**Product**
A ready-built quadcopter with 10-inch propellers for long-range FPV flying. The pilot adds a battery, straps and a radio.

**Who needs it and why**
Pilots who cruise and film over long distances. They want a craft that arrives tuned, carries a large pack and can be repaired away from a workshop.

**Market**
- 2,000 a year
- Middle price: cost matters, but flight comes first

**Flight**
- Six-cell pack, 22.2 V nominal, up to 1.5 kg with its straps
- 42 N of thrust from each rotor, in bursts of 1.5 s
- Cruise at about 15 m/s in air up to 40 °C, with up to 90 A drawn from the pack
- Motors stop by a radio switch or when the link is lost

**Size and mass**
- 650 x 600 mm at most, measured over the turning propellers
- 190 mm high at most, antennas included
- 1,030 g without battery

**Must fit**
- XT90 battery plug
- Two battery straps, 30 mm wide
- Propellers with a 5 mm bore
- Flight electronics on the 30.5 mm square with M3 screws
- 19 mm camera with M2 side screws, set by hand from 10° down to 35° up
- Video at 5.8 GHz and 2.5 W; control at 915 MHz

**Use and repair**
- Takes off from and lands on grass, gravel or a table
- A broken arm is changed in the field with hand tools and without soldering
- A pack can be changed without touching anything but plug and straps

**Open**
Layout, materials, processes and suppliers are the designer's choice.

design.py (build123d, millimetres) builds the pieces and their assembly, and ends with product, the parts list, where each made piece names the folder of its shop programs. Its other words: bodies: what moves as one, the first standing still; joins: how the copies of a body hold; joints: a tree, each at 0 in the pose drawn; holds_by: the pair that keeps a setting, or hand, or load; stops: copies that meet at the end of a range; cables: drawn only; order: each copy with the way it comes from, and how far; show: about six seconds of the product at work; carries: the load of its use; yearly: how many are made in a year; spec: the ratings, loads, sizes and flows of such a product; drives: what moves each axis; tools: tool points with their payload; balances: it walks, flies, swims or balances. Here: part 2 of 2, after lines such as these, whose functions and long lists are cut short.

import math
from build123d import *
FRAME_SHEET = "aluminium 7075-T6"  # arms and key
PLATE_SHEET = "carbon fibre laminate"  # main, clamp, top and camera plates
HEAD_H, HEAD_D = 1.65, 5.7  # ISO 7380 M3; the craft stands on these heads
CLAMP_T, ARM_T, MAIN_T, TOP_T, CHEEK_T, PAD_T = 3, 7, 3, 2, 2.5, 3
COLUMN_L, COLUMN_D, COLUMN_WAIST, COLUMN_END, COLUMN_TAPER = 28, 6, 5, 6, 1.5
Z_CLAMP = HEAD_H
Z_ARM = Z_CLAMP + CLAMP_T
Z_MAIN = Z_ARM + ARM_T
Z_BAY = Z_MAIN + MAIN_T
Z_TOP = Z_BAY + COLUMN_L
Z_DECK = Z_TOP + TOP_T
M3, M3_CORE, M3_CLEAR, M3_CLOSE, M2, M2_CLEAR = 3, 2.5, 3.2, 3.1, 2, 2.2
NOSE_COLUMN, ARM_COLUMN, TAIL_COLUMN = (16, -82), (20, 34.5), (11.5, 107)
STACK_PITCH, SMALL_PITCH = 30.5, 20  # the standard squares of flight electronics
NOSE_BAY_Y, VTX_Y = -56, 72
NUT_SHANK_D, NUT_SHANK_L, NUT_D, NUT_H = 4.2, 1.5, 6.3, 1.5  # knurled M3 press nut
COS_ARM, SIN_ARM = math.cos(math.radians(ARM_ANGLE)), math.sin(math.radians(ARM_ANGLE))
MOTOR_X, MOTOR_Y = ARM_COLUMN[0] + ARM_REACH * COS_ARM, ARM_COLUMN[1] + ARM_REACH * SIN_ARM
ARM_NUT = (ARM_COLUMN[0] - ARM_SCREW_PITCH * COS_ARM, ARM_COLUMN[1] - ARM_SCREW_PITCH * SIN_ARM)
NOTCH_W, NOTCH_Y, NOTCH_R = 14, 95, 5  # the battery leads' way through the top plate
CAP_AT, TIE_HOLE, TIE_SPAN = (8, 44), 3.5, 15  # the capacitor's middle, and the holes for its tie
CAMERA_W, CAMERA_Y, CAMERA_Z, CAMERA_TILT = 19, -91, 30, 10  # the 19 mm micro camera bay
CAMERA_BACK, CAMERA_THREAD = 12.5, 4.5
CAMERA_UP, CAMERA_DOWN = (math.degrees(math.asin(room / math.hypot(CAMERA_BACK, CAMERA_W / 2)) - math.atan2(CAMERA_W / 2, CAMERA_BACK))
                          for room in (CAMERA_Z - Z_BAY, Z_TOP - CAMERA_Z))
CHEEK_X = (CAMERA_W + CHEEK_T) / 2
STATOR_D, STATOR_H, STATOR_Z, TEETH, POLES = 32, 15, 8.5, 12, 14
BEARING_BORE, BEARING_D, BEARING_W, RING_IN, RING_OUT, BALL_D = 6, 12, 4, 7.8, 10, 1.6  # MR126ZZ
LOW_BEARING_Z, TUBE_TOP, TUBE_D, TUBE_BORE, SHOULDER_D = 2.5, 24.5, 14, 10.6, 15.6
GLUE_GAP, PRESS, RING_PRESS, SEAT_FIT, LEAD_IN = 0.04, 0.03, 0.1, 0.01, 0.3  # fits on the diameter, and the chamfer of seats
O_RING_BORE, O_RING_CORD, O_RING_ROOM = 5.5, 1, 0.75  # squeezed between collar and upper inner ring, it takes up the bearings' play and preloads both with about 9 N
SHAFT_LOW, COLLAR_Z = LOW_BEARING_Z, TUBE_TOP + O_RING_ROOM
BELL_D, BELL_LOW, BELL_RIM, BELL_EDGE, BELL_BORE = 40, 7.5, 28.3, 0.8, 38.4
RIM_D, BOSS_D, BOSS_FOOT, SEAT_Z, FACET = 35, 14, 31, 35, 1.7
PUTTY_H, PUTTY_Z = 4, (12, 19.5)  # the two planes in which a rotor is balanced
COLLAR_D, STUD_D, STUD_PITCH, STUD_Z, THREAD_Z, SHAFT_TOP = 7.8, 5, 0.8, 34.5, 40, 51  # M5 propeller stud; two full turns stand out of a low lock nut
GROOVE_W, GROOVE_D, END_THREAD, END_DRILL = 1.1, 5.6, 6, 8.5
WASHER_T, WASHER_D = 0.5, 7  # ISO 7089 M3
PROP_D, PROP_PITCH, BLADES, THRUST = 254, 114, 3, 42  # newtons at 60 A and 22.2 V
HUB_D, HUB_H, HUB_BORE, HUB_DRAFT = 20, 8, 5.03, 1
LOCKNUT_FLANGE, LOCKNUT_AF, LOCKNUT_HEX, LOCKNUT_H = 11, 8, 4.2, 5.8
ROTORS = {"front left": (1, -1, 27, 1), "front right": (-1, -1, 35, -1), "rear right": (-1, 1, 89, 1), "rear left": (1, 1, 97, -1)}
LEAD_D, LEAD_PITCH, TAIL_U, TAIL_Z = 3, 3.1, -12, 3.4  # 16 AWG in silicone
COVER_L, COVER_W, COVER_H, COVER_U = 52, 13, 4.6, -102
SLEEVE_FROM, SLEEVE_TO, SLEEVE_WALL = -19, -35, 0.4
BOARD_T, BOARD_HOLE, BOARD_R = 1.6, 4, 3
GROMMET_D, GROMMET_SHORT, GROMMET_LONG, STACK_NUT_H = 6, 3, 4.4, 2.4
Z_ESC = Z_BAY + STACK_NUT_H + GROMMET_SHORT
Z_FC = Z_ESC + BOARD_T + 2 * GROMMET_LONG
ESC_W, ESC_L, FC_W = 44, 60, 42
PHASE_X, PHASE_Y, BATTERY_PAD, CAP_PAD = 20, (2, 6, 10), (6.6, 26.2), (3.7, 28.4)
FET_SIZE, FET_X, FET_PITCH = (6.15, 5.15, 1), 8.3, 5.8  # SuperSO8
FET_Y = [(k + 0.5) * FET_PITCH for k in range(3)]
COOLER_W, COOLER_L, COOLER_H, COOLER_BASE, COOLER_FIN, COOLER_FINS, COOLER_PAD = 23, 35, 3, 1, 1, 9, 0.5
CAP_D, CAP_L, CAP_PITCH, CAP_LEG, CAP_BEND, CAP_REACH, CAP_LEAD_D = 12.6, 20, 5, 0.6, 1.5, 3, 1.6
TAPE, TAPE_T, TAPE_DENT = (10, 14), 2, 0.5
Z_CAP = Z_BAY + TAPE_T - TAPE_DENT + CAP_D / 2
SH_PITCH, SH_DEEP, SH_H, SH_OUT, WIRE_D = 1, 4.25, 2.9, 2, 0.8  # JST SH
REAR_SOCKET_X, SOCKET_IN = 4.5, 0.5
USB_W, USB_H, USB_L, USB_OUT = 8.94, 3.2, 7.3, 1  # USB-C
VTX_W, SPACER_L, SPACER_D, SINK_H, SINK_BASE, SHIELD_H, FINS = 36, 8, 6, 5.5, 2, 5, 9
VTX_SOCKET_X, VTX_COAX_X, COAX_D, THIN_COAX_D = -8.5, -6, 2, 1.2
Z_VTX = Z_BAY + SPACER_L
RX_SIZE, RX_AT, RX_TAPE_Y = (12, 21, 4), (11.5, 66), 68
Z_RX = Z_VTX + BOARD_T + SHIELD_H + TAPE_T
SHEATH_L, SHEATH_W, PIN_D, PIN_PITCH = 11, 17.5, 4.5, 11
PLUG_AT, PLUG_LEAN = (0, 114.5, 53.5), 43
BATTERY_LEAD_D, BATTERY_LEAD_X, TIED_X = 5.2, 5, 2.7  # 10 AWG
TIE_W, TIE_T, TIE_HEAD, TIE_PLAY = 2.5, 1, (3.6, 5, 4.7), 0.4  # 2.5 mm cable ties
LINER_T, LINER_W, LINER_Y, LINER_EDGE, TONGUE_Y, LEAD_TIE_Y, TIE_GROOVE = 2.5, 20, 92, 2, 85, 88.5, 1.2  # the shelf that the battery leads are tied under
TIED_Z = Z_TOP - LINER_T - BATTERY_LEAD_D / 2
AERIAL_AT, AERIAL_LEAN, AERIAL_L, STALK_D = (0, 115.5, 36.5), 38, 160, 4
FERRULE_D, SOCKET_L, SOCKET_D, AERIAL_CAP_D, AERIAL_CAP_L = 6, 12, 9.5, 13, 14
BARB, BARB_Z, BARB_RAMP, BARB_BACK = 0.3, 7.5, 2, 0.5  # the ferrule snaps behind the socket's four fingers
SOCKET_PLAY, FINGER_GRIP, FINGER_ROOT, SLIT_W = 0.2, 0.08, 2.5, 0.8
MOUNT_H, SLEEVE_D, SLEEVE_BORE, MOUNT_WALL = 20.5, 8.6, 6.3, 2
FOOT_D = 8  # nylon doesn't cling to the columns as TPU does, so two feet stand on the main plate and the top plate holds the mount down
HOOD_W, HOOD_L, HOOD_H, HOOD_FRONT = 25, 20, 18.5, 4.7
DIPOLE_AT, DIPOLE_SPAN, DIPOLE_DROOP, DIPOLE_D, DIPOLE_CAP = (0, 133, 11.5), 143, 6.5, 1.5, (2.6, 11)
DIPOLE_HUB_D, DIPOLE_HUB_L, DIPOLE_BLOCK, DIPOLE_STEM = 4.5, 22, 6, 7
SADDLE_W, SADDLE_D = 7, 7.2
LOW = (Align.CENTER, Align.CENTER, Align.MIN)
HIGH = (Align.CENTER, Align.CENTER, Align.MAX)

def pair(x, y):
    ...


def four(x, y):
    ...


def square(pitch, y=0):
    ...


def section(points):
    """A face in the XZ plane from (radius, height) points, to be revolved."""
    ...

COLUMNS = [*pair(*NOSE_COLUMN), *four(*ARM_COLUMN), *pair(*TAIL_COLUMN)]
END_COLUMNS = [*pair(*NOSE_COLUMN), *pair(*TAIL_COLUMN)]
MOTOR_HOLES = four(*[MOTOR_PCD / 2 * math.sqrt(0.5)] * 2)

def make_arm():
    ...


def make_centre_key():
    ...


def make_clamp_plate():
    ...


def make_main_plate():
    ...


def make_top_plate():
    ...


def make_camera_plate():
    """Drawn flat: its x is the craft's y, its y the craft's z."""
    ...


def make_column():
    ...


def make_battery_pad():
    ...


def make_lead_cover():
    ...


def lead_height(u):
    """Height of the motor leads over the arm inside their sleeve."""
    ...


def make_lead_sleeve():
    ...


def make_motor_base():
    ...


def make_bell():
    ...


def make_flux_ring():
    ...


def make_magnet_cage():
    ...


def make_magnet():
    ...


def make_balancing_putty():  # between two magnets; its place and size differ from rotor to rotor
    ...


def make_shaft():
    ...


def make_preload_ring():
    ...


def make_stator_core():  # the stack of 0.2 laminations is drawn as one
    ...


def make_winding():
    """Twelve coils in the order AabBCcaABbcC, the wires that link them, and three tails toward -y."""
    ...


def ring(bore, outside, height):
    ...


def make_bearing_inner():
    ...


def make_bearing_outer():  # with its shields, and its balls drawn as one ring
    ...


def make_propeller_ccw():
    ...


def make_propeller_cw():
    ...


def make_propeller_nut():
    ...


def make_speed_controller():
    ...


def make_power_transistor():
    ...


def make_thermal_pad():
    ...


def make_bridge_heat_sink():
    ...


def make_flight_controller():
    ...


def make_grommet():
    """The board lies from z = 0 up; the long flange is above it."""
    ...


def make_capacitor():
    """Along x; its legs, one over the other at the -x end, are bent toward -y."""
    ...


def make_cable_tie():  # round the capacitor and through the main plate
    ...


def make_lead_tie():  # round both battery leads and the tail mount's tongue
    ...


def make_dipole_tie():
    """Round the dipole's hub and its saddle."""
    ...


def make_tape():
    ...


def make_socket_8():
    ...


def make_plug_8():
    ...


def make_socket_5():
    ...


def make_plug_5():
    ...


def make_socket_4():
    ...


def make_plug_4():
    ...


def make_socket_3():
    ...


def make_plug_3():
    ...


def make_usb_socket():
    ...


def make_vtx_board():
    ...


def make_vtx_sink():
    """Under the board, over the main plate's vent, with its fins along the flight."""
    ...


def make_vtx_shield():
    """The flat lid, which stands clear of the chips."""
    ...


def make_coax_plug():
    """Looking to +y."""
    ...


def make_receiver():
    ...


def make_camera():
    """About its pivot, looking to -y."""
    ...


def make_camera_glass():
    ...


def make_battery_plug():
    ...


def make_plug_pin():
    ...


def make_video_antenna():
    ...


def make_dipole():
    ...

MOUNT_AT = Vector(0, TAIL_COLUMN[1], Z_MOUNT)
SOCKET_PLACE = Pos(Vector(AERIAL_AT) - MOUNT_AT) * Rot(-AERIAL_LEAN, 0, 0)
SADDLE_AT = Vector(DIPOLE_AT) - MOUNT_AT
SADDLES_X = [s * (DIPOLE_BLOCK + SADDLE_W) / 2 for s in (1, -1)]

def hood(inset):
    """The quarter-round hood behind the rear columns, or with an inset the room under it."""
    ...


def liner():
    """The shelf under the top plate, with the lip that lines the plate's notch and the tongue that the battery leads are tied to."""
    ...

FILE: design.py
def make_tail_mount():
    bore, grip, groove = (FERRULE_D + SOCKET_PLAY) / 2, (FERRULE_D - FINGER_GRIP) / 2, FERRULE_D / 2 + BARB + SOCKET_PLAY / 2
    socket_way = section([(0, -MOUNT_WALL), (bore, -MOUNT_WALL), (bore, BARB_Z - BARB_RAMP), (groove, BARB_Z - BARB_RAMP / 2), (groove, BARB_Z), (grip, BARB_Z + BARB_BACK + BARB),
                          (grip, SOCKET_L - 2 * BARB_BACK), (groove, SOCKET_L), (0, SOCKET_L)])
    with BuildPart() as mount:
        add(hood(0))
        with Locations(SOCKET_PLACE):
            Cylinder(SOCKET_D / 2, SOCKET_L, align=LOW)
        add(hood(MOUNT_WALL), mode=Mode.SUBTRACT)
        Box(HOOD_W - 2 * MOUNT_WALL, 2 * HOOD_FRONT, MOUNT_H, align=LOW, mode=Mode.SUBTRACT)  # the battery leads rise here
        add(liner())
        with Locations(pair(TAIL_COLUMN[0], 0)):
            Cylinder(SLEEVE_D / 2, MOUNT_H, align=LOW)
            Cylinder(FOOT_D / 2, COLUMN_L - MOUNT_H, align=HIGH)
            with Locations((0, 0, MOUNT_H)):
                Cylinder(SLEEVE_BORE / 2, COLUMN_L, align=HIGH, mode=Mode.SUBTRACT)
        revolve(SOCKET_PLACE * socket_way, Axis.Z.located(SOCKET_PLACE), mode=Mode.SUBTRACT)
        with Locations([SOCKET_PLACE * Pos(0, 0, FINGER_ROOT) * Rot(0, 0, turn) for turn in (45, -45)]):
            Box(SOCKET_D + SLIT_W, SLIT_W, SOCKET_L, align=LOW, mode=Mode.SUBTRACT)
        for x in SADDLES_X:  # two legs with a saddle for the dipole's hub, and a slot over it for a tie
            with BuildSketch(Plane.YZ.offset(x)):
                Polygon((HOOD_L - MOUNT_WALL, 0), (SADDLE_AT.Y - SADDLE_D / 2, SADDLE_AT.Z + 1), (SADDLE_AT.Y + 1, SADDLE_AT.Z + SADDLE_D / 2 - 0.5), (HOOD_L + 1, 0), (HOOD_L - 1, 3), align=None)
                with Locations((SADDLE_AT.Y, SADDLE_AT.Z)):
                    Circle(SADDLE_D / 2)
                    Circle(DIPOLE_HUB_D / 2, mode=Mode.SUBTRACT)
                    Rectangle(SADDLE_D, SADDLE_D, align=(Align.CENTER, Align.MAX), mode=Mode.SUBTRACT)
            extrude(amount=SADDLE_W / 2, both=True)
            with BuildSketch(Plane.YZ.offset(x)):
                with Locations((SADDLE_AT.Y, SADDLE_AT.Z)):
                    Circle(SADDLE_D / 2 + TIE_T + TIE_PLAY)
                    Circle(SADDLE_D / 2, mode=Mode.SUBTRACT)
            extrude(amount=(TIE_W + TIE_PLAY) / 2, both=True, mode=Mode.SUBTRACT)
    return mount.part


# ================================================================ standard parts
def button_screw(length):
    """ISO 7380 M3."""
    with BuildPart() as screw:
        with BuildSketch(Plane.XZ):
            with BuildLine():
                Polyline((1.4, HEAD_H), (0, HEAD_H), (0, -length), (M3 / 2 - 0.35, -length), (M3 / 2, 0.35 - length), (M3 / 2, 0), (HEAD_D / 2, 0), (HEAD_D / 2, 0.3))
                RadiusArc((HEAD_D / 2, 0.3), (1.4, HEAD_H), -3)
            make_face()
        revolve(axis=Axis.Z)
        with BuildSketch(Plane.XY.offset(HEAD_H)):
            RegularPolygon(1, 6, major_radius=False)
        extrude(amount=-1.1, mode=Mode.SUBTRACT)
    return screw.part


def make_camera_screw():
    """ISO 7045 M2 x 6."""
    with BuildPart() as screw:
        Cylinder(2, 1.6, align=LOW)
        fillet(screw.edges().group_by(Axis.Z)[-1], 0.9)
        Cylinder(M2 / 2, 6, align=HIGH)
        with Locations((0, 0, 1.6)):
            Box(2, 0.5, 0.9, align=HIGH, mode=Mode.SUBTRACT)
            Box(0.5, 2, 0.9, align=HIGH, mode=Mode.SUBTRACT)
    return screw.part


def hexagon_nut(collar=0):
    """ISO 4032 M3, or with its collar ISO 10511."""
    with BuildPart() as nut:
        with BuildSketch():
            RegularPolygon(5.5 / 2, 6, major_radius=False)
        extrude(amount=STACK_NUT_H)
        if collar:
            Cylinder(2.6, STACK_NUT_H + collar, align=LOW)
            fillet(nut.edges().group_by(Axis.Z)[-1], 0.5)
        Cylinder(M3 / 2, STACK_NUT_H + collar, align=LOW, mode=Mode.SUBTRACT)
    return nut.part


def make_press_nut():
    with BuildPart() as nut:
        Cylinder(NUT_D / 2, NUT_H, align=LOW)
        Cylinder((NUT_SHANK_D + PRESS) / 2, NUT_SHANK_L, align=HIGH)  # its knurl, drawn plain, bites into the laminate
        Cylinder(M3 / 2, 2 * NUT_H, mode=Mode.SUBTRACT)
    return nut.part


# ================================================================ places
UNDER = Rot(180, 0, 0)
# The top of each arm at its motor, with +y along the arm
TIPS = [Pos(sx * MOTOR_X, sy * MOTOR_Y, Z_MAIN) * Rot(0, 0, math.degrees(math.atan2(sy * SIN_ARM, sx * COS_ARM)) - 90) for sx, sy, _, _ in ROTORS.values()]
SPINS = [Pos(sx * MOTOR_X, sy * MOTOR_Y, Z_MAIN) * Rot(0, 0, angle) for sx, sy, angle, _ in ROTORS.values()]
HANDS = [hand for *_, hand in ROTORS.values()]
BEARINGS_Z = (LOW_BEARING_Z, TUBE_TOP - BEARING_W)
CAMERA_PLACE = Pos(0, CAMERA_Y, CAMERA_Z) * Rot(-CAMERA_TILT, 0, 0)
PLUG_PLACE = Pos(PLUG_AT) * Rot(-PLUG_LEAN, 0, 0)
AERIAL_PLACE = Pos(AERIAL_AT) * Rot(-AERIAL_LEAN, 0, 0)
VTX_PLACE = Pos(0, VTX_Y, Z_VTX)
SOCKETS_8 = [Pos(0, SOCKET_IN - ESC_L / 2, Z_ESC + BOARD_T), Pos(0, SOCKET_IN - FC_W / 2, Z_FC) * Rot(0, 180, 0)]
# Each supply has its own number of ways, so that no lead mates with another's socket: camera three, receiver four, transmitter five
SOCKETS_3 = [Pos(0, SOCKET_IN - FC_W / 2, Z_FC + BOARD_T), CAMERA_PLACE * Pos(0, CAMERA_BACK + SH_DEEP, 3) * Rot(0, 0, 180)]
SOCKET_4 = Pos(REAR_SOCKET_X, FC_W / 2 - SOCKET_IN, Z_FC + BOARD_T) * Rot(0, 0, 180)
SOCKETS_5 = [Pos(-REAR_SOCKET_X, FC_W / 2 - SOCKET_IN, Z_FC + BOARD_T) * Rot(0, 0, 180), VTX_PLACE * Pos(VTX_SOCKET_X, -VTX_W / 2, BOARD_T)]
COAX_PLACE = VTX_PLACE * Pos(VTX_COAX_X, VTX_W / 2, BOARD_T)
ESC_FACES = [Pos(0, 0, Z_ESC + BOARD_T), Pos(0, 0, Z_ESC) * UNDER]
CAP_PLACE, RX_PLACE = Pos(*CAP_AT, Z_CAP), Pos(*RX_AT, Z_RX)
POLE_PLACES = [Pos(0, 0, STATOR_Z) * Rot(0, 0, 360 / POLES * k) for k in range(POLES)]

if __name__ == "__main__":
    arm, camera_plate, column, cover, sleeve = make_arm(), make_camera_plate(), make_column(), make_lead_cover(), make_lead_sleeve()
    base, core, winding, bell, flux_ring, cage = make_motor_base(), make_stator_core(), make_winding(), make_bell(), make_flux_ring(), make_magnet_cage()
    magnet, putty, shaft, o_ring, inner, outer = make_magnet(), make_balancing_putty(), make_shaft(), make_preload_ring(), make_bearing_inner(), make_bearing_outer()
    transistor, thermal_pad, cooler, dipole_tie = make_power_transistor(), make_thermal_pad(), make_bridge_heat_sink(), make_dipole_tie()
    ccw, cw, propeller_nut = make_propeller_ccw(), make_propeller_cw(), make_propeller_nut()
    screw = {length: button_screw(length) for length in (5, 6, 8, 12, 16, 20, 28)}
    washer, spacer, press_nut, nut, lock_nut = ring(M3_CLEAR, WASHER_D, WASHER_T), ring(M3, SPACER_D, SPACER_L), make_press_nut(), hexagon_nut(), hexagon_nut(1.6)
    grommet, foam, camera_screw, pin = make_grommet(), make_tape(), make_camera_screw(), make_plug_pin()
    socket_8, plug_8, socket_5, plug_5, socket_3, plug_3 = make_socket_8(), make_plug_8(), make_socket_5(), make_plug_5(), make_socket_3(), make_plug_3()
    assembly = Compound(children=[
        Pos(0, 0, Z_MAIN) * make_main_plate(),  # Main plate-1
        Pos(0, 0, Z_CLAMP) * make_clamp_plate(),  # Clamp plate-1
        Pos(0, 0, Z_ARM) * make_centre_key(),  # Centre key-1
        *[tip * Pos(0, 0, -ARM_T) * arm for tip in TIPS],  # Arm
        Pos(0, 0, Z_TOP) * make_top_plate(),  # Top plate-1
        Pos(0, 0, Z_DECK) * make_battery_pad(),  # Battery pad-1
        *[Plane.YZ.offset(x - CHEEK_T / 2).location * camera_plate for x in (CHEEK_X, -CHEEK_X)],  # Camera plate
        *[Pos(x, y, Z_BAY) * column for x, y in COLUMNS],  # Column
        *[Pos(x, y, Z_BAY) * press_nut for x, y in four(*ARM_NUT)],  # Press nut
        *[Pos(x, y, Z_CLAMP) * UNDER * screw[16] for x, y in four(*ARM_NUT)],  # Inner arm screw
        *[Pos(x, y, Z_CLAMP) * UNDER * screw[20] for x, y in four(*ARM_COLUMN)],  # Outer arm screw
        *[Pos(x, y, Z_MAIN) * UNDER * screw[8] for x, y in END_COLUMNS],  # Column screw
        *[Pos(x, y, Z_DECK) * screw[8] for x, y in COLUMNS],  # Deck screw
        *[tip * Pos(0, COVER_U, 0) * Rot(90, 0, 0) * cover for tip in TIPS],  # Lead cover
        *[tip * sleeve for tip in TIPS],  # Lead sleeve
        *[tip * base for tip in TIPS],  # Motor base
        *[tip * Pos(x, y, -ARM_T) * UNDER * screw[12] for tip in TIPS for x, y in MOTOR_HOLES],  # Motor screw
        *[tip * Pos(0, 0, STATOR_Z) * core for tip in TIPS],  # Stator core
        *[tip * Pos(0, 0, STATOR_Z) * winding for tip in TIPS],  # Stator winding
        *[tip * Pos(0, 0, z) * outer for tip in TIPS for z in BEARINGS_Z],  # Bearing outer ring
        *[tip * Pos(0, 0, z) * inner for tip in TIPS for z in BEARINGS_Z],  # Bearing inner ring
        *[spin * shaft for spin in SPINS],  # Shaft
        *[spin * Pos(0, 0, COLLAR_Z - O_RING_ROOM / 2) * o_ring for spin in SPINS],  # Preload ring
        *[spin * bell for spin in SPINS],  # Bell
        *[spin * flux_ring for spin in SPINS],  # Flux ring
        *[spin * Pos(0, 0, BELL_LOW) * cage for spin in SPINS],  # Magnet cage
        *[spin * pole * magnet for spin in SPINS for pole in POLE_PLACES[::2]],  # Magnet
        *[spin * pole * magnet for spin in SPINS for pole in POLE_PLACES[1::2]],  # South magnet
        *[spin * Pos(0, 0, z) * Rot(0, 0, 180 / POLES + 180 * k) * putty for spin in SPINS for k, z in enumerate(PUTTY_Z)],  # Balancing putty
        *[spin * Pos(0, 0, SHAFT_LOW - WASHER_T) * washer for spin in SPINS],  # Shaft washer
        *[spin * Pos(0, 0, SHAFT_LOW - WASHER_T) * UNDER * screw[5] for spin in SPINS],  # Shaft screw
        *[spin * Pos(0, 0, SEAT_Z) * ccw for spin, hand in zip(SPINS, HANDS) if hand > 0],  # Propeller CCW
        *[spin * Pos(0, 0, SEAT_Z) * cw for spin, hand in zip(SPINS, HANDS) if hand < 0],  # Propeller CW
        *[spin * Pos(0, 0, SEAT_Z + HUB_H) * propeller_nut for spin in SPINS],  # Propeller nut
        *[Pos(x, y, Z_MAIN) * UNDER * screw[28] for x, y in square(STACK_PITCH)],  # Stack screw
        *[Pos(x, y, Z_BAY) * nut for x, y in square(STACK_PITCH)],  # Stack nut
        *[Pos(x, y, Z_FC + BOARD_T + GROMMET_SHORT) * lock_nut for x, y in square(STACK_PITCH)],  # Stack lock nut
        *[Pos(x, y) * place * grommet for place in (Pos(0, 0, Z_ESC), Pos(0, 0, Z_FC + BOARD_T) * UNDER) for x, y in square(STACK_PITCH)],  # Grommet
        Pos(0, 0, Z_ESC) * make_speed_controller(),  # Speed controller-1
        *[face * Pos(x, y) * transistor for face in ESC_FACES for row in FET_Y for x, y in four(FET_X, row)],  # Power transistor
        *[face * Pos(x, 0, FET_SIZE[2]) * thermal_pad for face in ESC_FACES for x in (FET_X, -FET_X)],  # Thermal pad
        *[face * Pos(0, 0, FET_SIZE[2] + COOLER_PAD) * Rot(90, 0, 0) * cooler for face in ESC_FACES],  # Bridge heat sink
        Pos(0, 0, Z_FC) * make_flight_controller(),  # Flight controller-1
        Pos(FC_W / 2 + USB_OUT, 0, Z_FC + BOARD_T) * Rot(0, 0, 90) * make_usb_socket(),  # USB socket-1
        *[place * socket_8 for place in SOCKETS_8],  # Harness socket
        *[place * plug_8 for place in SOCKETS_8],  # Harness plug
        *[place * socket_3 for place in SOCKETS_3],  # Camera socket
        *[place * plug_3 for place in SOCKETS_3],  # Camera plug
        SOCKET_4 * make_socket_4(),  # Signal socket-1
        SOCKET_4 * make_plug_4(),  # Signal plug-1
        *[place * socket_5 for place in SOCKETS_5],  # Video socket
        *[place * plug_5 for place in SOCKETS_5],  # Video plug
        CAP_PLACE * make_capacitor(),  # Capacitor-1
        CAP_PLACE * Plane.YZ.location * make_cable_tie(),  # Cable tie-1
        *[place * foam for place in (Pos(*CAP_AT, Z_BAY) * Rot(0, 0, 90), Pos(RX_AT[0], RX_TAPE_Y, Z_RX - TAPE_T))],  # Foam tape
        *[Pos(x, y, Z_BAY) * spacer for x, y in square(STACK_PITCH, VTX_Y)],  # Transmitter spacer
        *[Pos(x, y) * place * screw[6] for place in (Pos(0, 0, Z_MAIN) * UNDER, Pos(0, 0, Z_VTX + BOARD_T)) for x, y in square(STACK_PITCH, VTX_Y)],  # Transmitter screw
        VTX_PLACE * make_vtx_board(),  # Transmitter board-1
        VTX_PLACE * make_vtx_sink(),  # Transmitter heat sink-1
        VTX_PLACE * Pos(0, 0, BOARD_T) * make_vtx_shield(),  # Transmitter shield-1
        COAX_PLACE * make_coax_plug(),  # Coax plug-1
        RX_PLACE * make_receiver(),  # Receiver-1
        CAMERA_PLACE * make_camera(),  # Camera-1
        CAMERA_PLACE * make_camera_glass(),  # Camera lens-1
        *[CAMERA_PLACE * Rot(0, turn, 0) * Pos(0, 0, CAMERA_W / 2 + CHEEK_T) * camera_screw for turn in (90, -90)],  # Camera screw
        Pos(MOUNT_AT) * make_tail_mount(),  # Tail mount-1
        AERIAL_PLACE * make_video_antenna(),  # Video antenna-1
        Pos(DIPOLE_AT) * make_dipole(),  # Dipole-1
        *[Pos(DIPOLE_AT) * Plane.YZ.offset(x).location * dipole_tie for x in SADDLES_X],  # Dipole tie
        Pos(0, LEAD_TIE_Y, TIED_Z) * Plane.XZ.location * make_lead_tie(),  # Lead tie-1
        PLUG_PLACE * make_battery_plug(),  # Battery plug-1
        *[PLUG_PLACE * Pos(x, 0, SHEATH_L - 3) * pin for x in (PIN_PITCH / 2, -PIN_PITCH / 2)],  # Plug pin
    ])


# ================================================================ wiring
def on(place, point, way, body="frame"):
    """A cable's point and direction, given in a piece's own coordinates."""
    at = (place * Pos(point)).position
    return [body, list(at), list(((place * Pos(Vector(point) + Vector(way))).position - at).normalized())]


HERE = Location()


# Points and directions of each phase's arch round the column, on the rear left arm
LEAD_ARCHES = [[((31, 36, 15), (-0.35, -1, 0.55)), ((31, 17.5, 24), (0.05, -1, -0.05))],
               [((27, 35, 18), (-0.25, -1, 0.7)), ((28.5, 19.5, 26), (0, -1, 0.05))],
               [((25.5, 38.5, 19), (-0.15, -1, 1.1)), ((24.5, 23.5, 26.5), (0.15, -1, 0.05))]]


def motor_lead(k, phase):
    """From a winding's tail, through sleeve and cover, round the column to its pad. Phase 0 runs outermost."""
    sx, sy, _, _ = list(ROTORS.values())[k]
    w, tip = (1 - phase) * LEAD_PITCH * sx * sy, TIPS[k]
    down = (0, SLEEVE_TO - SLEEVE_FROM, lead_height(SLEEVE_TO) - lead_height(SLEEVE_FROM))
    back, flat, pad_z = (0, -1, 0), LEAD_D / 2 + 0.05, Z_ESC + BOARD_T + LEAD_D / 2
    return [on(tip, (w, TAIL_U, TAIL_Z + 0.3), back), on(tip, (w, SLEEVE_FROM, lead_height(SLEEVE_FROM)), down), on(tip, (w, SLEEVE_TO, lead_height(SLEEVE_TO)), down),
            on(tip, (w, SLEEVE_TO - 10, flat), back), on(tip, (w, COVER_U - COVER_L, flat), back),
            *[on(HERE, (sx * x, sy * y, z), (sx * dx, sy * dy, dz)) for (x, y, z), (dx, dy, dz) in LEAD_ARCHES[phase]],
            on(HERE, (sx * PHASE_X, sy * PHASE_Y[phase], pad_z), (-sx, -sy * 0.8, -0.1))]


def battery_lead(side):
    """From its pad over the capacitor, along under the straps, through its tie and up through the lined notch."""
    return [on(HERE, (side * BATTERY_PAD[0], BATTERY_PAD[1], Z_ESC + BOARD_T + BATTERY_LEAD_D / 2), (0, 1, 0.75)), on(HERE, (side * 5, 40, 33.5), (-side * 0.2, 1, 0.55)),
            on(HERE, (side * TIED_X, 56, TIED_Z), (0, 1, 0)), on(HERE, (side * TIED_X, NOTCH_Y - 2.5, TIED_Z), (0, 1, 0)), on(PLUG_PLACE, (side * 3.5, 0, -14.5), (side * 0.12, 0, 1)),
            on(PLUG_PLACE, (side * BATTERY_LEAD_X, 0, 0), (0, 0, 1)), on(PLUG_PLACE, (side * BATTERY_LEAD_X, 0, SHEATH_L - 3), (0, 0, 1))]


def capacitor_lead(side):
    """Limp, so that the board floats on its grommets. Plus runs to the underside of its battery pad, minus to the top."""
    z = Z_ESC + BOARD_T / 2 - side * (BOARD_T + CAP_LEAD_D) / 2
    return [on(CAP_PLACE, (-CAP_L / 2 - CAP_BEND, -CAP_REACH, -side * CAP_PITCH / 2), (0, -1, 0)), on(HERE, (side * CAP_PAD[0], CAP_PAD[1], z), (0, -1, 0))]


def pin_of(place, ways, k, way, body="frame"):
    """Where wire k leaves (way -1) or enters (way 1) a JST plug."""
    return on(place, ((k - (ways - 1) / 2) * SH_PITCH, -SH_OUT, SH_H / 2), (0, way, 0), body)


def wire(colour, *through, d=WIRE_D):
    return {"d": d, "finish": f"{colour} plastic", "through": list(through)}


def across(ways, k):
    return (k - (ways - 1) / 2) * SH_PITCH


LOOP, LOOP_R = Pos(0, -ESC_L / 2 - SH_OUT - 0.5, Z_FC - GROMMET_LONG), GROMMET_LONG - SH_H / 2  # the harness's bend between the boards
CAMERA_SLACK = 12  # the camera's wires bow so far aside, to follow its whole tilt
Z_WIRES, FAN = Z_FC + BOARD_T + SH_H / 2, 1.3  # a harness's wires spread in its bends
COIL_AT, COIL_R, COIL_PITCH = (4.5, 102, 21), 4.5, 3  # the spare turn of the dipole's lead
# Rails
#   VBAT  22.2 V (25.2 full) from the six-cell pack: XT90 plug (90 A), two 10 AWG leads, the speed controller's pads, 1000 uF across them on two 20 AWG leads
#   10 V  0.3 A  step-down on the speed controller: its four gate drivers;  3.3 V from it: its four controllers
#   9 V   1.5 A  step-down on the flight controller: video transmitter
#   5 V   1.5 A  step-down on the flight controller: camera
#   4.5 V 0.4 A  from 5 V or from USB, each by its own diode, so that USB feeds nothing back: receiver and the satellite pads;  3.3 V from it: processor, gyroscope, barometer, on-screen display, log memory
# Loads
#   each motor     its own three half bridges on the speed controller (60 A, 65 A for 5 s), by three 16 AWG leads that lie on the arm; no brake, and no encoder but its back EMF
#   harness        VBAT, two grounds, current sense and four DShot signals between the two boards
#   camera         5 V, ground, video;  transmitter: 9 V, ground, video, its own ground, control;  receiver: 4.5 V, ground and a serial pair
#   satellite      four solder pads on the flight controller, for a module that the pilot may add: 4.5 V, ground and a serial pair
#   stop           the radio's arming switch and the failsafe reach the flight controller by the receiver's wires; the plug isolates
# Limits, which are set before the craft is shipped. There is no fuse and no main switch, and the pack isn't part of the craft.
#   pack current   the flight controller reads the shunts and cuts the throttle: 260 A for 2 s, which warms plug and leads by 25 K and puts 2.1 W into each of four 6 W shunts, then 90 A. Hovering with the pack takes 24 A
#   motor leads    5 W under a cover at 60 A, 40 K with the arm taking most of it; silicone bears 200 C, the cover 130 C
#   bridges        17 W on the board at 90 A, which it and its heat sinks shed at 35 to 45 K in flight; the 2 s burst adds 10 K; a thermistor at each bridge turns its motor down from 100 C, so the flight controller reads all four back over the DShot wires and lowers the motors together from 90 C
#   transmitter    25 mW until the craft is armed: 1 W of heat, 17 K in still air. In flight, 5.5 W and 20 K; the receiver lies on foam on the lid, the side away from the fins
CABLES = [
    *[wire("black", *motor_lead(k, phase), d=LEAD_D) for k in range(4) for phase in range(3)],
    *[wire(colour, *battery_lead(side), d=BATTERY_LEAD_D) for colour, side in (("red", 1), ("black", -1))],
    *[wire(colour, *capacitor_lead(side), d=CAP_LEAD_D) for colour, side in (("red", 1), ("black", -1))],
    *[wire(colour, pin_of(SOCKETS_8[0], 8, k, -1), *[on(LOOP * Rot(-turn, 0, 0), (across(8, k), 0, -LOOP_R), (0, -1, 0)) for turn in (0, 60, 120, 180)], pin_of(SOCKETS_8[1], 8, 7 - k, 1))
      for k, colour in enumerate(("black", "red", "white", "white", "white", "white", "yellow", "black"))],
    *[wire(colour, pin_of(SOCKETS_3[0], 3, k, -1), on(HERE, (FAN * across(3, k) + CAMERA_SLACK, -46, 35), (0, -1, -0.1)), pin_of(SOCKETS_3[1], 3, 2 - k, 1, "camera"))
      for k, colour in enumerate(("red", "black", "yellow"))],
    *[wire(colour, pin_of(SOCKETS_5[0], 5, k, -1), on(HERE, (-12.5 - FAN * across(5, k), 37, Z_WIRES), (0, 1, -0.35)), pin_of(SOCKETS_5[1], 5, 4 - k, 1))
      for k, colour in enumerate(("red", "black", "yellow", "black", "green"))],
    *[wire(colour, pin_of(SOCKET_4, 4, k, -1), on(HERE, (12.5 - FAN * across(4, k), 37, Z_WIRES + 1), (0, 1, 0)), on(RX_PLACE, (-across(4, k), -RX_SIZE[1] / 2, RX_SIZE[2] / 2), (0, 1, 0)))
      for k, colour in enumerate(("red", "black", "white", "yellow"))],
    wire("black", on(COAX_PLACE, (0, 5, 1.8), (0, 1, 0)), on(AERIAL_PLACE, (0, 0, 0), (0, 0, 1)), d=COAX_D),
    wire("black", on(RX_PLACE, (-3, RX_SIZE[1] / 2, RX_SIZE[2] / 2), (0, 1, 0)), on(HERE, (7.5, 90, Z_RX), (-0.2, 1, -0.45)),
         *[on(Pos(COIL_AT) * Rot(-turn, 0, 0), (-COIL_PITCH * turn / 360, 0, COIL_R), (-0.1, 1, 0)) for turn in range(0, 361, 90)],
         on(Pos(DIPOLE_AT), (0, -DIPOLE_STEM, 0), (0, 1, 0)), d=THIN_COAX_D),
]


# ================================================================ product
def copies(name, first, last=None):
    return [f"{name}-{n}" for n in range(first, (last or first) + 1)]


def tapped(start, end, d=M3, pitch=0.5, male=False):
    return {"male": male, "d": d, "pitch": pitch, "from": list(start), "to": list(end)}


def made(folder, material, finish, **more):
    return {"folder": folder, "material": material, "finish": finish, **more}


def bought(name, material, finish, grams, **more):
    return {"bought": name, "material": material, "finish": finish, "grams": grams, **more}


def put(names, way=None, travel=None, **more):
    return {"put": [names] if isinstance(names, str) else names, **({"from": list(way), "travel": travel} if way else {}), **more}


UP, DOWN, AHEAD, ASTERN = (0, 0, 1), (0, 0, -1), (0, -1, 0), (0, 1, 0)
PROPELLERS = [f"Propeller {'CCW' if hand > 0 else 'CW'}-{HANDS[:k + 1].count(hand)}" for k, hand in enumerate(HANDS)]
BLACK, STATOR, BEARING = "black anodised", "wound motor stator 3215, 12 slots, 900 KV, 25.2 V 60 A", "ball bearing MR126ZZ 6 x 12 x 4"
TRANSISTORS = copies("Power transistor", 1, 24)
DECK_SOCKETS = ["USB socket-1", "Camera socket-1", "Video socket-1", "Signal socket-1"]  # on top of the flight controller
TRANSMITTER, CAMERA, XT90 = "video transmitter module 5.8 GHz 2.5 W RF, 9 V", "FPV micro camera 19 mm, 5 V 0.6 W", "battery plug XT90H male 90 A"


def magnets(n, *kinds):
    return [name for kind in kinds or ("Magnet", "South magnet") for name in copies(kind, POLES // 2 * (n - 1) + 1, POLES // 2 * n)]


def putties(n):
    return copies("Balancing putty", 2 * n - 1, 2 * n)


def bearing(n):
    return [f"Bearing outer ring-{n}", f"Bearing inner ring-{n}"]


def rotor(n):
    return [*[f"{name}-{n}" for name in ("Shaft", "Preload ring", "Bell", "Flux ring", "Magnet cage", "Shaft washer", "Shaft screw", "Propeller nut")],
            *magnets(n), *putties(n), *copies("Bearing inner ring", 2 * n - 1, 2 * n), PROPELLERS[n - 1]]


def motor_joins(n):
    return [[f"Stator core-{n}", f"Motor base-{n}", "glue"], [f"Shaft-{n}", f"Bell-{n}", "press"], [f"Flux ring-{n}", f"Bell-{n}", "press"],
            [f"Magnet cage-{n}", f"Flux ring-{n}", "glue"], *[[name, f"Flux ring-{n}", "glue"] for name in magnets(n) + putties(n)],
            *[[f"Bearing outer ring-{b}", f"Motor base-{n}", how] for b in (2 * n - 1, 2 * n) for how in ("press", "glue")],  # a light press up to a shoulder, with retaining compound for 150 C
            [f"Lead cover-{n}", f"Arm-{n}", "glue"]]  # adhesive tape for 150 C under both feet, which peels off


# Each screw in metal that no lock nut holds, and the thread that it goes into
LOCKED = [*zip(copies("Shaft screw", 1, 4), copies("Shaft", 1, 4)), *[(name, f"Motor base-{k // 4 + 1}") for k, name in enumerate(copies("Motor screw", 1, 16))],
          *zip(copies("Inner arm screw", 1, 4), copies("Press nut", 1, 4)), *zip(copies("Outer arm screw", 1, 4), copies("Column", 3, 6)),
          *zip(copies("Column screw", 1, 4), copies("Column", 1, 2) + copies("Column", 7, 8)), *zip(copies("Deck screw", 1, 8), copies("Column", 1, 8)),
          *zip(copies("Transmitter screw", 1, 8), 2 * copies("Transmitter spacer", 1, 4))]

def motor_steps(n):
    return [{"group": f"magnet ring {n}", "steps": [put(f"Flux ring-{n}"), put(f"Magnet cage-{n}", UP, 20), put(magnets(n, "Magnet"), UP, 20), put(magnets(n, "South magnet"), UP, 20)]},
            {"group": f"rotor {n}", "steps": [put(f"Bell-{n}"), put(f"Shaft-{n}", DOWN, 45), put(f"@magnet ring {n}", DOWN, 30),
                                              put(putties(n), in_place="poured"),  # on the balancing machine, to G6.3 at 16,000 rpm: 0.1 g mm in each plane
                                              put(f"Preload ring-{n}", DOWN, 30)]},
            {"group": f"motor {n}", "steps": [put(f"Motor base-{n}"), put(bearing(2 * n - 1), DOWN, 10), put(bearing(2 * n), UP, 10),
                                              put([f"Stator core-{n}", f"Stator winding-{n}"], UP, 25), put(f"@rotor {n}", UP, 30),
                                              put(f"Shaft washer-{n}", DOWN, 10), put(f"Shaft screw-{n}", DOWN, 10)]}]


AERIAL_WAY = (0, math.sin(math.radians(AERIAL_LEAN)), math.cos(math.radians(AERIAL_LEAN)))
product = {
    "name": "Long-range FPV quadcopter, 10 inch",
    "yearly": 2000,
    "pieces": {
        "Main plate": made("main_plate", PLATE_SHEET, "black plastic"),
        "Clamp plate": made("clamp_plate", PLATE_SHEET, "black plastic"),
        "Centre key": made("centre_key", FRAME_SHEET, BLACK),
        "Arm": made("arm", FRAME_SHEET, BLACK),
        "Top plate": made("top_plate", PLATE_SHEET, "black plastic"),
        "Camera plate": made("camera_plate", PLATE_SHEET, "black plastic"),
        "Battery pad": made("battery_pad", "rubber", "black rubber"),
        "Column": made("column", "aluminium 6061-T6", "black anodised"),
        "Lead cover": made("lead_cover", "PC", "black plastic"),
        "Motor base": made("motor_base", "aluminium 7075-T6", "black anodised"),
        "Bell": made("bell", "aluminium 7075-T6", "black anodised"),
        "Flux ring": made("flux_ring", "mild steel S235", "blackened steel"),  # black zinc
        "Magnet cage": made("magnet_cage", "PA6-GF30", "black plastic"),
        "Shaft": made("shaft", "stainless steel 420", "stainless steel", threads=[tapped((0, 0, SHAFT_TOP), (0, 0, THREAD_Z), STUD_D, STUD_PITCH, True),
                                                                                  tapped((0, 0, SHAFT_LOW), (0, 0, SHAFT_LOW + END_THREAD))]),
        "Propeller CCW": made("propeller_ccw", "PA6-GF30", "#3a3a3d plastic"),
        "Propeller CW": made("propeller_cw", "PA6-GF30", "#3a3a3d plastic"),
        "Tail mount": made("tail_mount", "PA12", "black plastic"),
        "Bridge heat sink": made("bridge_heat_sink", "aluminium 6063-T6", BLACK),
        "Speed controller": made("speed_controller", "FR4", "black plastic"),
        "Flight controller": made("flight_controller", "FR4", "black plastic"),
        "Stator core": bought(STATOR, "silicon steel", "#2c4a3c paint", 38),
        "Stator winding": bought(STATOR, "copper", "#6e3820 paint", 24),
        "Bearing outer ring": bought(BEARING, "bearing steel", "steel", 1.2),
        "Bearing inner ring": bought(BEARING, "bearing steel", "steel", 0.5),
        "Magnet": bought("motor rotor arc magnet N52H 15 x 5.9 x 1.3, north pole inside", "neodymium", "nickel", 0.85),
        "South magnet": bought("motor rotor arc magnet N52H 15 x 5.9 x 1.3, south pole inside", "neodymium", "nickel", 0.85),
        "Balancing putty": bought("epoxy resin balancing putty", "resin", "blue plastic", 0.02),
        "Preload ring": {"bought": "ORING 5.5x1"},
        "Propeller nut": bought("low flanged nylon-insert lock nut M5 x 5.8, aluminium", "aluminium", "black anodised", 0.7, threads=[tapped((0, 0, 0), (0, 0, LOCKNUT_H), STUD_D, STUD_PITCH)]),
        "Lead sleeve": bought("heat-shrink sleeve 8 x 16", "rubber", "black rubber", 0.2),
        "Cable tie": bought("cable tie 2.5 x 100, nylon, 80 N", "pa66", "black plastic", 0.3, flexible=True),
        "Lead tie": bought("cable tie 2.5 x 80, nylon, 80 N", "pa66", "black plastic", 0.25, flexible=True),
        "Dipole tie": bought("cable tie 2.5 x 60, nylon, 80 N", "pa66", "black plastic", 0.15, flexible=True),
        "Press nut": bought("knurled press nut M3 for laminate, 4.2 mm hole", "mild steel", "steel", 0.36, threads=[tapped((0, 0, -NUT_SHANK_L), (0, 0, NUT_H))]),  # zinc-plated, against rust beside the carbon
        "Inner arm screw": {"bought": "ISO7380 M3x16"},
        "Outer arm screw": {"bought": "ISO7380 M3x20"},
        "Column screw": {"bought": "ISO7380 M3x8"},
        "Deck screw": {"bought": "ISO7380 M3x8", "finish": "stainless steel"},
        "Motor screw": {"bought": "ISO7380 M3x12"},
        "Shaft screw": {"bought": "ISO7380 M3x5"},
        "Shaft washer": {"bought": "ISO7089 M3"},
        "Stack screw": {"bought": "ISO7380 M3x28", "finish": "blackened steel"},
        "Stack nut": {"bought": "ISO4032 M3", "finish": "blackened steel"},
        "Stack lock nut": {"bought": "ISO10511 M3", "finish": "blackened steel"},
        "Transmitter screw": {"bought": "ISO7380 M3x6", "finish": "blackened steel"},
        "Camera screw": {"bought": "ISO7045 M2x6", "finish": "stainless steel"},
        "Transmitter spacer": bought("aluminium round spacer M3 x 8, threaded, outside 6", "aluminium", "black anodised", 0.5, threads=[tapped((0, 0, 0), (0, 0, SPACER_L))]),
        "Grommet": bought("silicone damping grommet M3 x 9 for a 4 mm hole", "silicone", "black rubber", 0.2),
        "Foam tape": bought("double-sided acrylic foam tape 10 x 14 x 2, 150 C", "foam", "black foam", 0.2),
        "Power transistor": bought("MOSFET BSC007N04LS6, 40 V, 0.7 milliohm, SuperSO8", "epoxy", "black plastic", 0.1),
        "Thermal pad": bought("insulating thermal pad 6 x 35 x 0.5, 3 W/m K, adhesive on both faces", "silicone", "grey rubber", 0.3),
        "Capacitor": bought("electrolytic capacitor 1000 uF 35 V, low ESR, 12.5 x 20", "aluminium", "black plastic", 4),
        "USB socket": bought("USB-C socket, 16 pins", "stainless steel", "stainless steel", 0.8),
        "Harness socket": bought("JST SH socket SM08B-SRSS-TB", "PA6", "white plastic", 0.2),
        "Harness plug": bought("JST SH plug SHR-08V-S", "PA6", "white plastic", 0.1),
        "Signal socket": bought("JST SH socket SM04B-SRSS-TB", "PA6", "white plastic", 0.1),
        "Signal plug": bought("JST SH plug SHR-04V-S", "PA6", "white plastic", 0.1),
        "Camera socket": bought("JST SH socket SM03B-SRSS-TB", "PA6", "white plastic", 0.1),
        "Camera plug": bought("JST SH plug SHR-03V-S", "PA6", "white plastic", 0.1),
        "Video socket": bought("JST SH socket SM05B-SRSS-TB", "PA6", "white plastic", 0.12),
        "Video plug": bought("JST SH plug SHR-05V-S", "PA6", "white plastic", 0.1),
        "Transmitter board": bought(TRANSMITTER, "FR4", "#3d4422 plastic", 7),
        "Transmitter heat sink": bought(TRANSMITTER, "aluminium", "black anodised", 10),
        "Transmitter shield": bought(TRANSMITTER, "aluminium", "black anodised", 6),
        "Coax plug": bought("MMCX coaxial plug and socket", "brass", "gold", 0.6),
        "Receiver": bought("radio receiver module 915 MHz, 5 V 0.5 W, in shrink sleeve", "FR4", "#55524c plastic", 1.8),
        "Camera": bought(CAMERA, "ABS", "black plastic", 6, threads=[tapped((s * CAMERA_W / 2, 0, 0), (s * (CAMERA_W / 2 - CAMERA_THREAD), 0, 0), M2, 0.4) for s in (1, -1)]),
        "Camera lens": bought(CAMERA, "glass", "#10141c plastic", 0.15),  # coated glass
        "Video antenna": bought("video antenna 5.8 GHz RHCP, 160 long, on a coaxial lead", "PC", "black plastic", 9),
        "Dipole": bought("T dipole antenna 915 MHz on a coaxial lead", "TPE on copper wire", "black plastic", 4),
        "Battery plug": bought(XT90, "PA6", "#f6c531 plastic", 4),
        "Plug pin": bought(XT90, "brass", "gold", 2.2),
    },
    "bodies": {"frame": ["Main plate-1"], **{f"{name} rotor": rotor(k + 1) for k, name in enumerate(ROTORS)},
               "camera": ["Camera-1", "Camera lens-1", *copies("Camera screw", 1, 2), "Camera socket-2", "Camera plug-2"]},
    "joins": [
        *[join for n in range(1, 5) for join in motor_joins(n)],
        *[[screw, thread, "glue"] for screw, thread in LOCKED],  # medium thread lock, which a hand driver undoes
        *[[name, "Camera-1", "glue"] for name in copies("Camera screw", 1, 2)],  # a locking coat for plastics, dried on the screw before it goes into the ABS case
        *[[name, "Main plate-1", "press"] for name in copies("Press nut", 1, 4)],
        ["Cable tie-1", "Main plate-1", "tie"], ["Lead tie-1", "Tail mount-1", "tie"],
        *[[tie, "Tail mount-1", "tie"] for tie in copies("Dipole tie", 1, 2)],
        ["Battery pad-1", "Top plate-1", "glue"],
        *[[name, "Speed controller-1", "solder"] for name in ("Harness socket-1", *TRANSISTORS)],
        *[[name, f"Thermal pad-{k // 12 * 2 + k % 2 + 1}", "glue"] for k, name in enumerate(TRANSISTORS)],
        *[[name, f"Bridge heat sink-{k // 2 + 1}", "glue"] for k, name in enumerate(copies("Thermal pad", 1, 4))],
        *[[name, "Flight controller-1", "solder"] for name in ("Harness socket-2", *DECK_SOCKETS)],
        ["Video socket-2", "Transmitter board-1", "solder"], ["Coax plug-1", "Transmitter board-1", "solder"], ["Camera socket-2", "Camera-1", "solder"],  # as they are sold
        *[[f"{kind} plug-{n + 1}", f"{kind} socket-{n + 1}", "press"] for kind, count in (("Harness", 2), ("Video", 2), ("Camera", 2), ("Signal", 1)) for n in range(count)],  # keyed plugs that pull out
        ["Foam tape-1", "Main plate-1", "glue"], ["Capacitor-1", "Foam tape-1", "glue"], ["Foam tape-2", "Transmitter shield-1", "glue"], ["Receiver-1", "Foam tape-2", "glue"],
        ["Video antenna-1", "Tail mount-1", "snap"],
    ],
    "joints": [
        *[{"name": name, "type": "hinge", "on": "frame", "moves": f"{name} rotor", "at": [sx * MOTOR_X, sy * MOTOR_Y, Z_MAIN + STATOR_Z], "axis": [0, 0, hand]}
          for name, (sx, sy, _, hand) in ROTORS.items()],
        {"name": "camera tilt", "type": "hinge", "on": "frame", "moves": "camera", "at": [0, CAMERA_Y, CAMERA_Z], "axis": [-1, 0, 0],
         "range": [-CAMERA_DOWN - CAMERA_TILT, CAMERA_UP - CAMERA_TILT], "holds_by": ["Camera screw-1", "Camera plate-1"]},
    ],
    "stops": [{"joint": "camera tilt", "at": CAMERA_UP - CAMERA_TILT, "between": ["Camera-1", "Main plate-1"]},
              {"joint": "camera tilt", "at": -CAMERA_DOWN - CAMERA_TILT, "between": ["Camera-1", "Top plate-1"]}],
    "drives": [{"joint": name, "by": [f"Stator core-{k + 1}", magnets(k + 1)[0]], "rated": 0.64, "peak": 0.69, "speed": 900 * 22.2 * 6, "brake": False} for k, name in enumerate(ROTORS)],
    "tools": [{"on": "Battery pad-1", "at": [0, 0, Z_DECK + PAD_T], "payload_kg": 1.5}],
    "balances": True,
    "carries": [{"on": ["Battery pad-1"], "newtons": 15}],
    "cables": CABLES,
    "order": [
        *[step for n in range(1, 5) for step in motor_steps(n)],
        {"group": "power board", "steps": [put("Speed controller-1"), put(["Harness socket-1", *TRANSISTORS[:12]], UP, 10), put(TRANSISTORS[12:], DOWN, 10),
                                           put(copies("Thermal pad", 1, 2), UP, 10), put("Bridge heat sink-1", UP, 10), put(copies("Thermal pad", 3, 4), DOWN, 10),
                                           put("Bridge heat sink-2", DOWN, 10), put(copies("Grommet", 1, 4), UP, 15)]},  # the capacitor's leads and the battery leads, these still without their plug, are soldered on at the bench
        {"group": "control board", "steps": [put("Flight controller-1"), put("Harness socket-2", DOWN, 10), put(DECK_SOCKETS, UP, 10),
                                             put(copies("Grommet", 5, 8), DOWN, 15)]},
        {"group": "transmitter", "steps": [put(["Transmitter board-1", "Transmitter heat sink-1", "Transmitter shield-1"]), put(["Video socket-2", "Coax plug-1"], UP, 10),
                                           put("Video plug-2", AHEAD, 6)]},
        {"group": "nose", "steps": [put(["Camera-1", "Camera lens-1"]), put("Camera socket-2", ASTERN, 10), put("Camera plug-2", (0, 1, -math.tan(math.radians(CAMERA_TILT))), 6),
                                    *[put(f"Camera {name}-{n}", (way, 0, 0), 10) for name in ("plate", "screw") for n, way in ((1, 1), (2, -1))]]},
        {"group": "tail", "steps": [put("Tail mount-1"), put("Video antenna-1", AERIAL_WAY, 20), put("Dipole-1", DOWN, 10), put(copies("Dipole tie", 1, 2), in_place="tied")]},
        {"group": "floor", "steps": [put("Main plate-1"), put(copies("Press nut", 1, 4), UP, 5), put(copies("Stack screw", 1, 4), DOWN, 35), put(copies("Stack nut", 1, 4), UP, 30)]},
        put("Clamp plate-1"), put(copies("Outer arm screw", 1, 4), DOWN, 25), *[put(name, UP, 25) for name in copies("Arm", 1, 4)], put("Centre key-1", UP, 10), put("@floor", UP, 15),
        put(copies("Column", 3, 6), UP, 35), put(copies("Inner arm screw", 1, 4), DOWN, 20),
        *[step for screw, column in enumerate((1, 2, 7, 8), 1) for step in (put(f"Column screw-{screw}", DOWN, 20), put(f"Column-{column}", UP, 35))],
        put(copies("Transmitter spacer", 1, 4), UP, 35), put(copies("Transmitter screw", 1, 4), DOWN, 20),
        *[put(f"@motor {n}", UP, 20) for n in range(1, 5)], put(copies("Motor screw", 1, 16), DOWN, 15), put(copies("Lead sleeve", 1, 4), in_place="threaded"),
        put("@power board", UP, 35), put("Foam tape-1", UP, 35), put("Capacitor-1", UP, 35), put("Cable tie-1", in_place="tied"),
        put(copies("Lead cover", 1, 4), UP, 10),  # over the motor leads, once these are laid along the arms and soldered to the open board's edges
        put("Harness plug-1", AHEAD, 6), put("@control board", UP, 25), put(copies("Stack lock nut", 1, 4), UP, 15),
        put(["Harness plug-2", "Camera plug-1"], AHEAD, 6), put(["Video plug-1", "Signal plug-1"], ASTERN, 4),
        put("@transmitter", UP, 35), put(copies("Transmitter screw", 5, 8), UP, 25), put("Foam tape-2", UP, 20), put("Receiver-1", UP, 20),
        put("@nose", UP, 40), put("@tail", UP, 45),  # the battery leads' bare ends are threaded up through the mount's eye, which is too small for the plug
        put(["Battery plug-1", "Plug pin-1", "Plug pin-2"], (0, -0.5, 1), 30),  # its sheath is slid over the threaded leads, its cups are soldered on, red at the square side, and the sheath snaps shut
        put("Lead tie-1", in_place="tied"), put("Top plate-1", UP, 10), put(copies("Deck screw", 1, 8), UP, 15), put("Battery pad-1", UP, 10),
        put(PROPELLERS, UP, 20), put(copies("Propeller nut", 1, 4), UP, 10),  # last, once the limits are set and the failsafe is tried
    ],
    "show": [{"move": {"camera tilt": 20}, "seconds": 1.2},
             {"move": {name: 360 for name in ROTORS}, "seconds": 1.5},
             {"move": {name: 2520 for name in ROTORS}, "seconds": 3, "steady": True},
             {"move": {"camera tilt": 0}, "seconds": 0.8}],
    # In flight the four thrusts act at once, against the mass of pack and body in the middle
    "spec": {"grams": 1125, "volts": 22.2, "loads": [{"on": f"Motor base-{n}", "newtons": THRUST, "way": list(UP)} for n in range(1, 5)]},
}
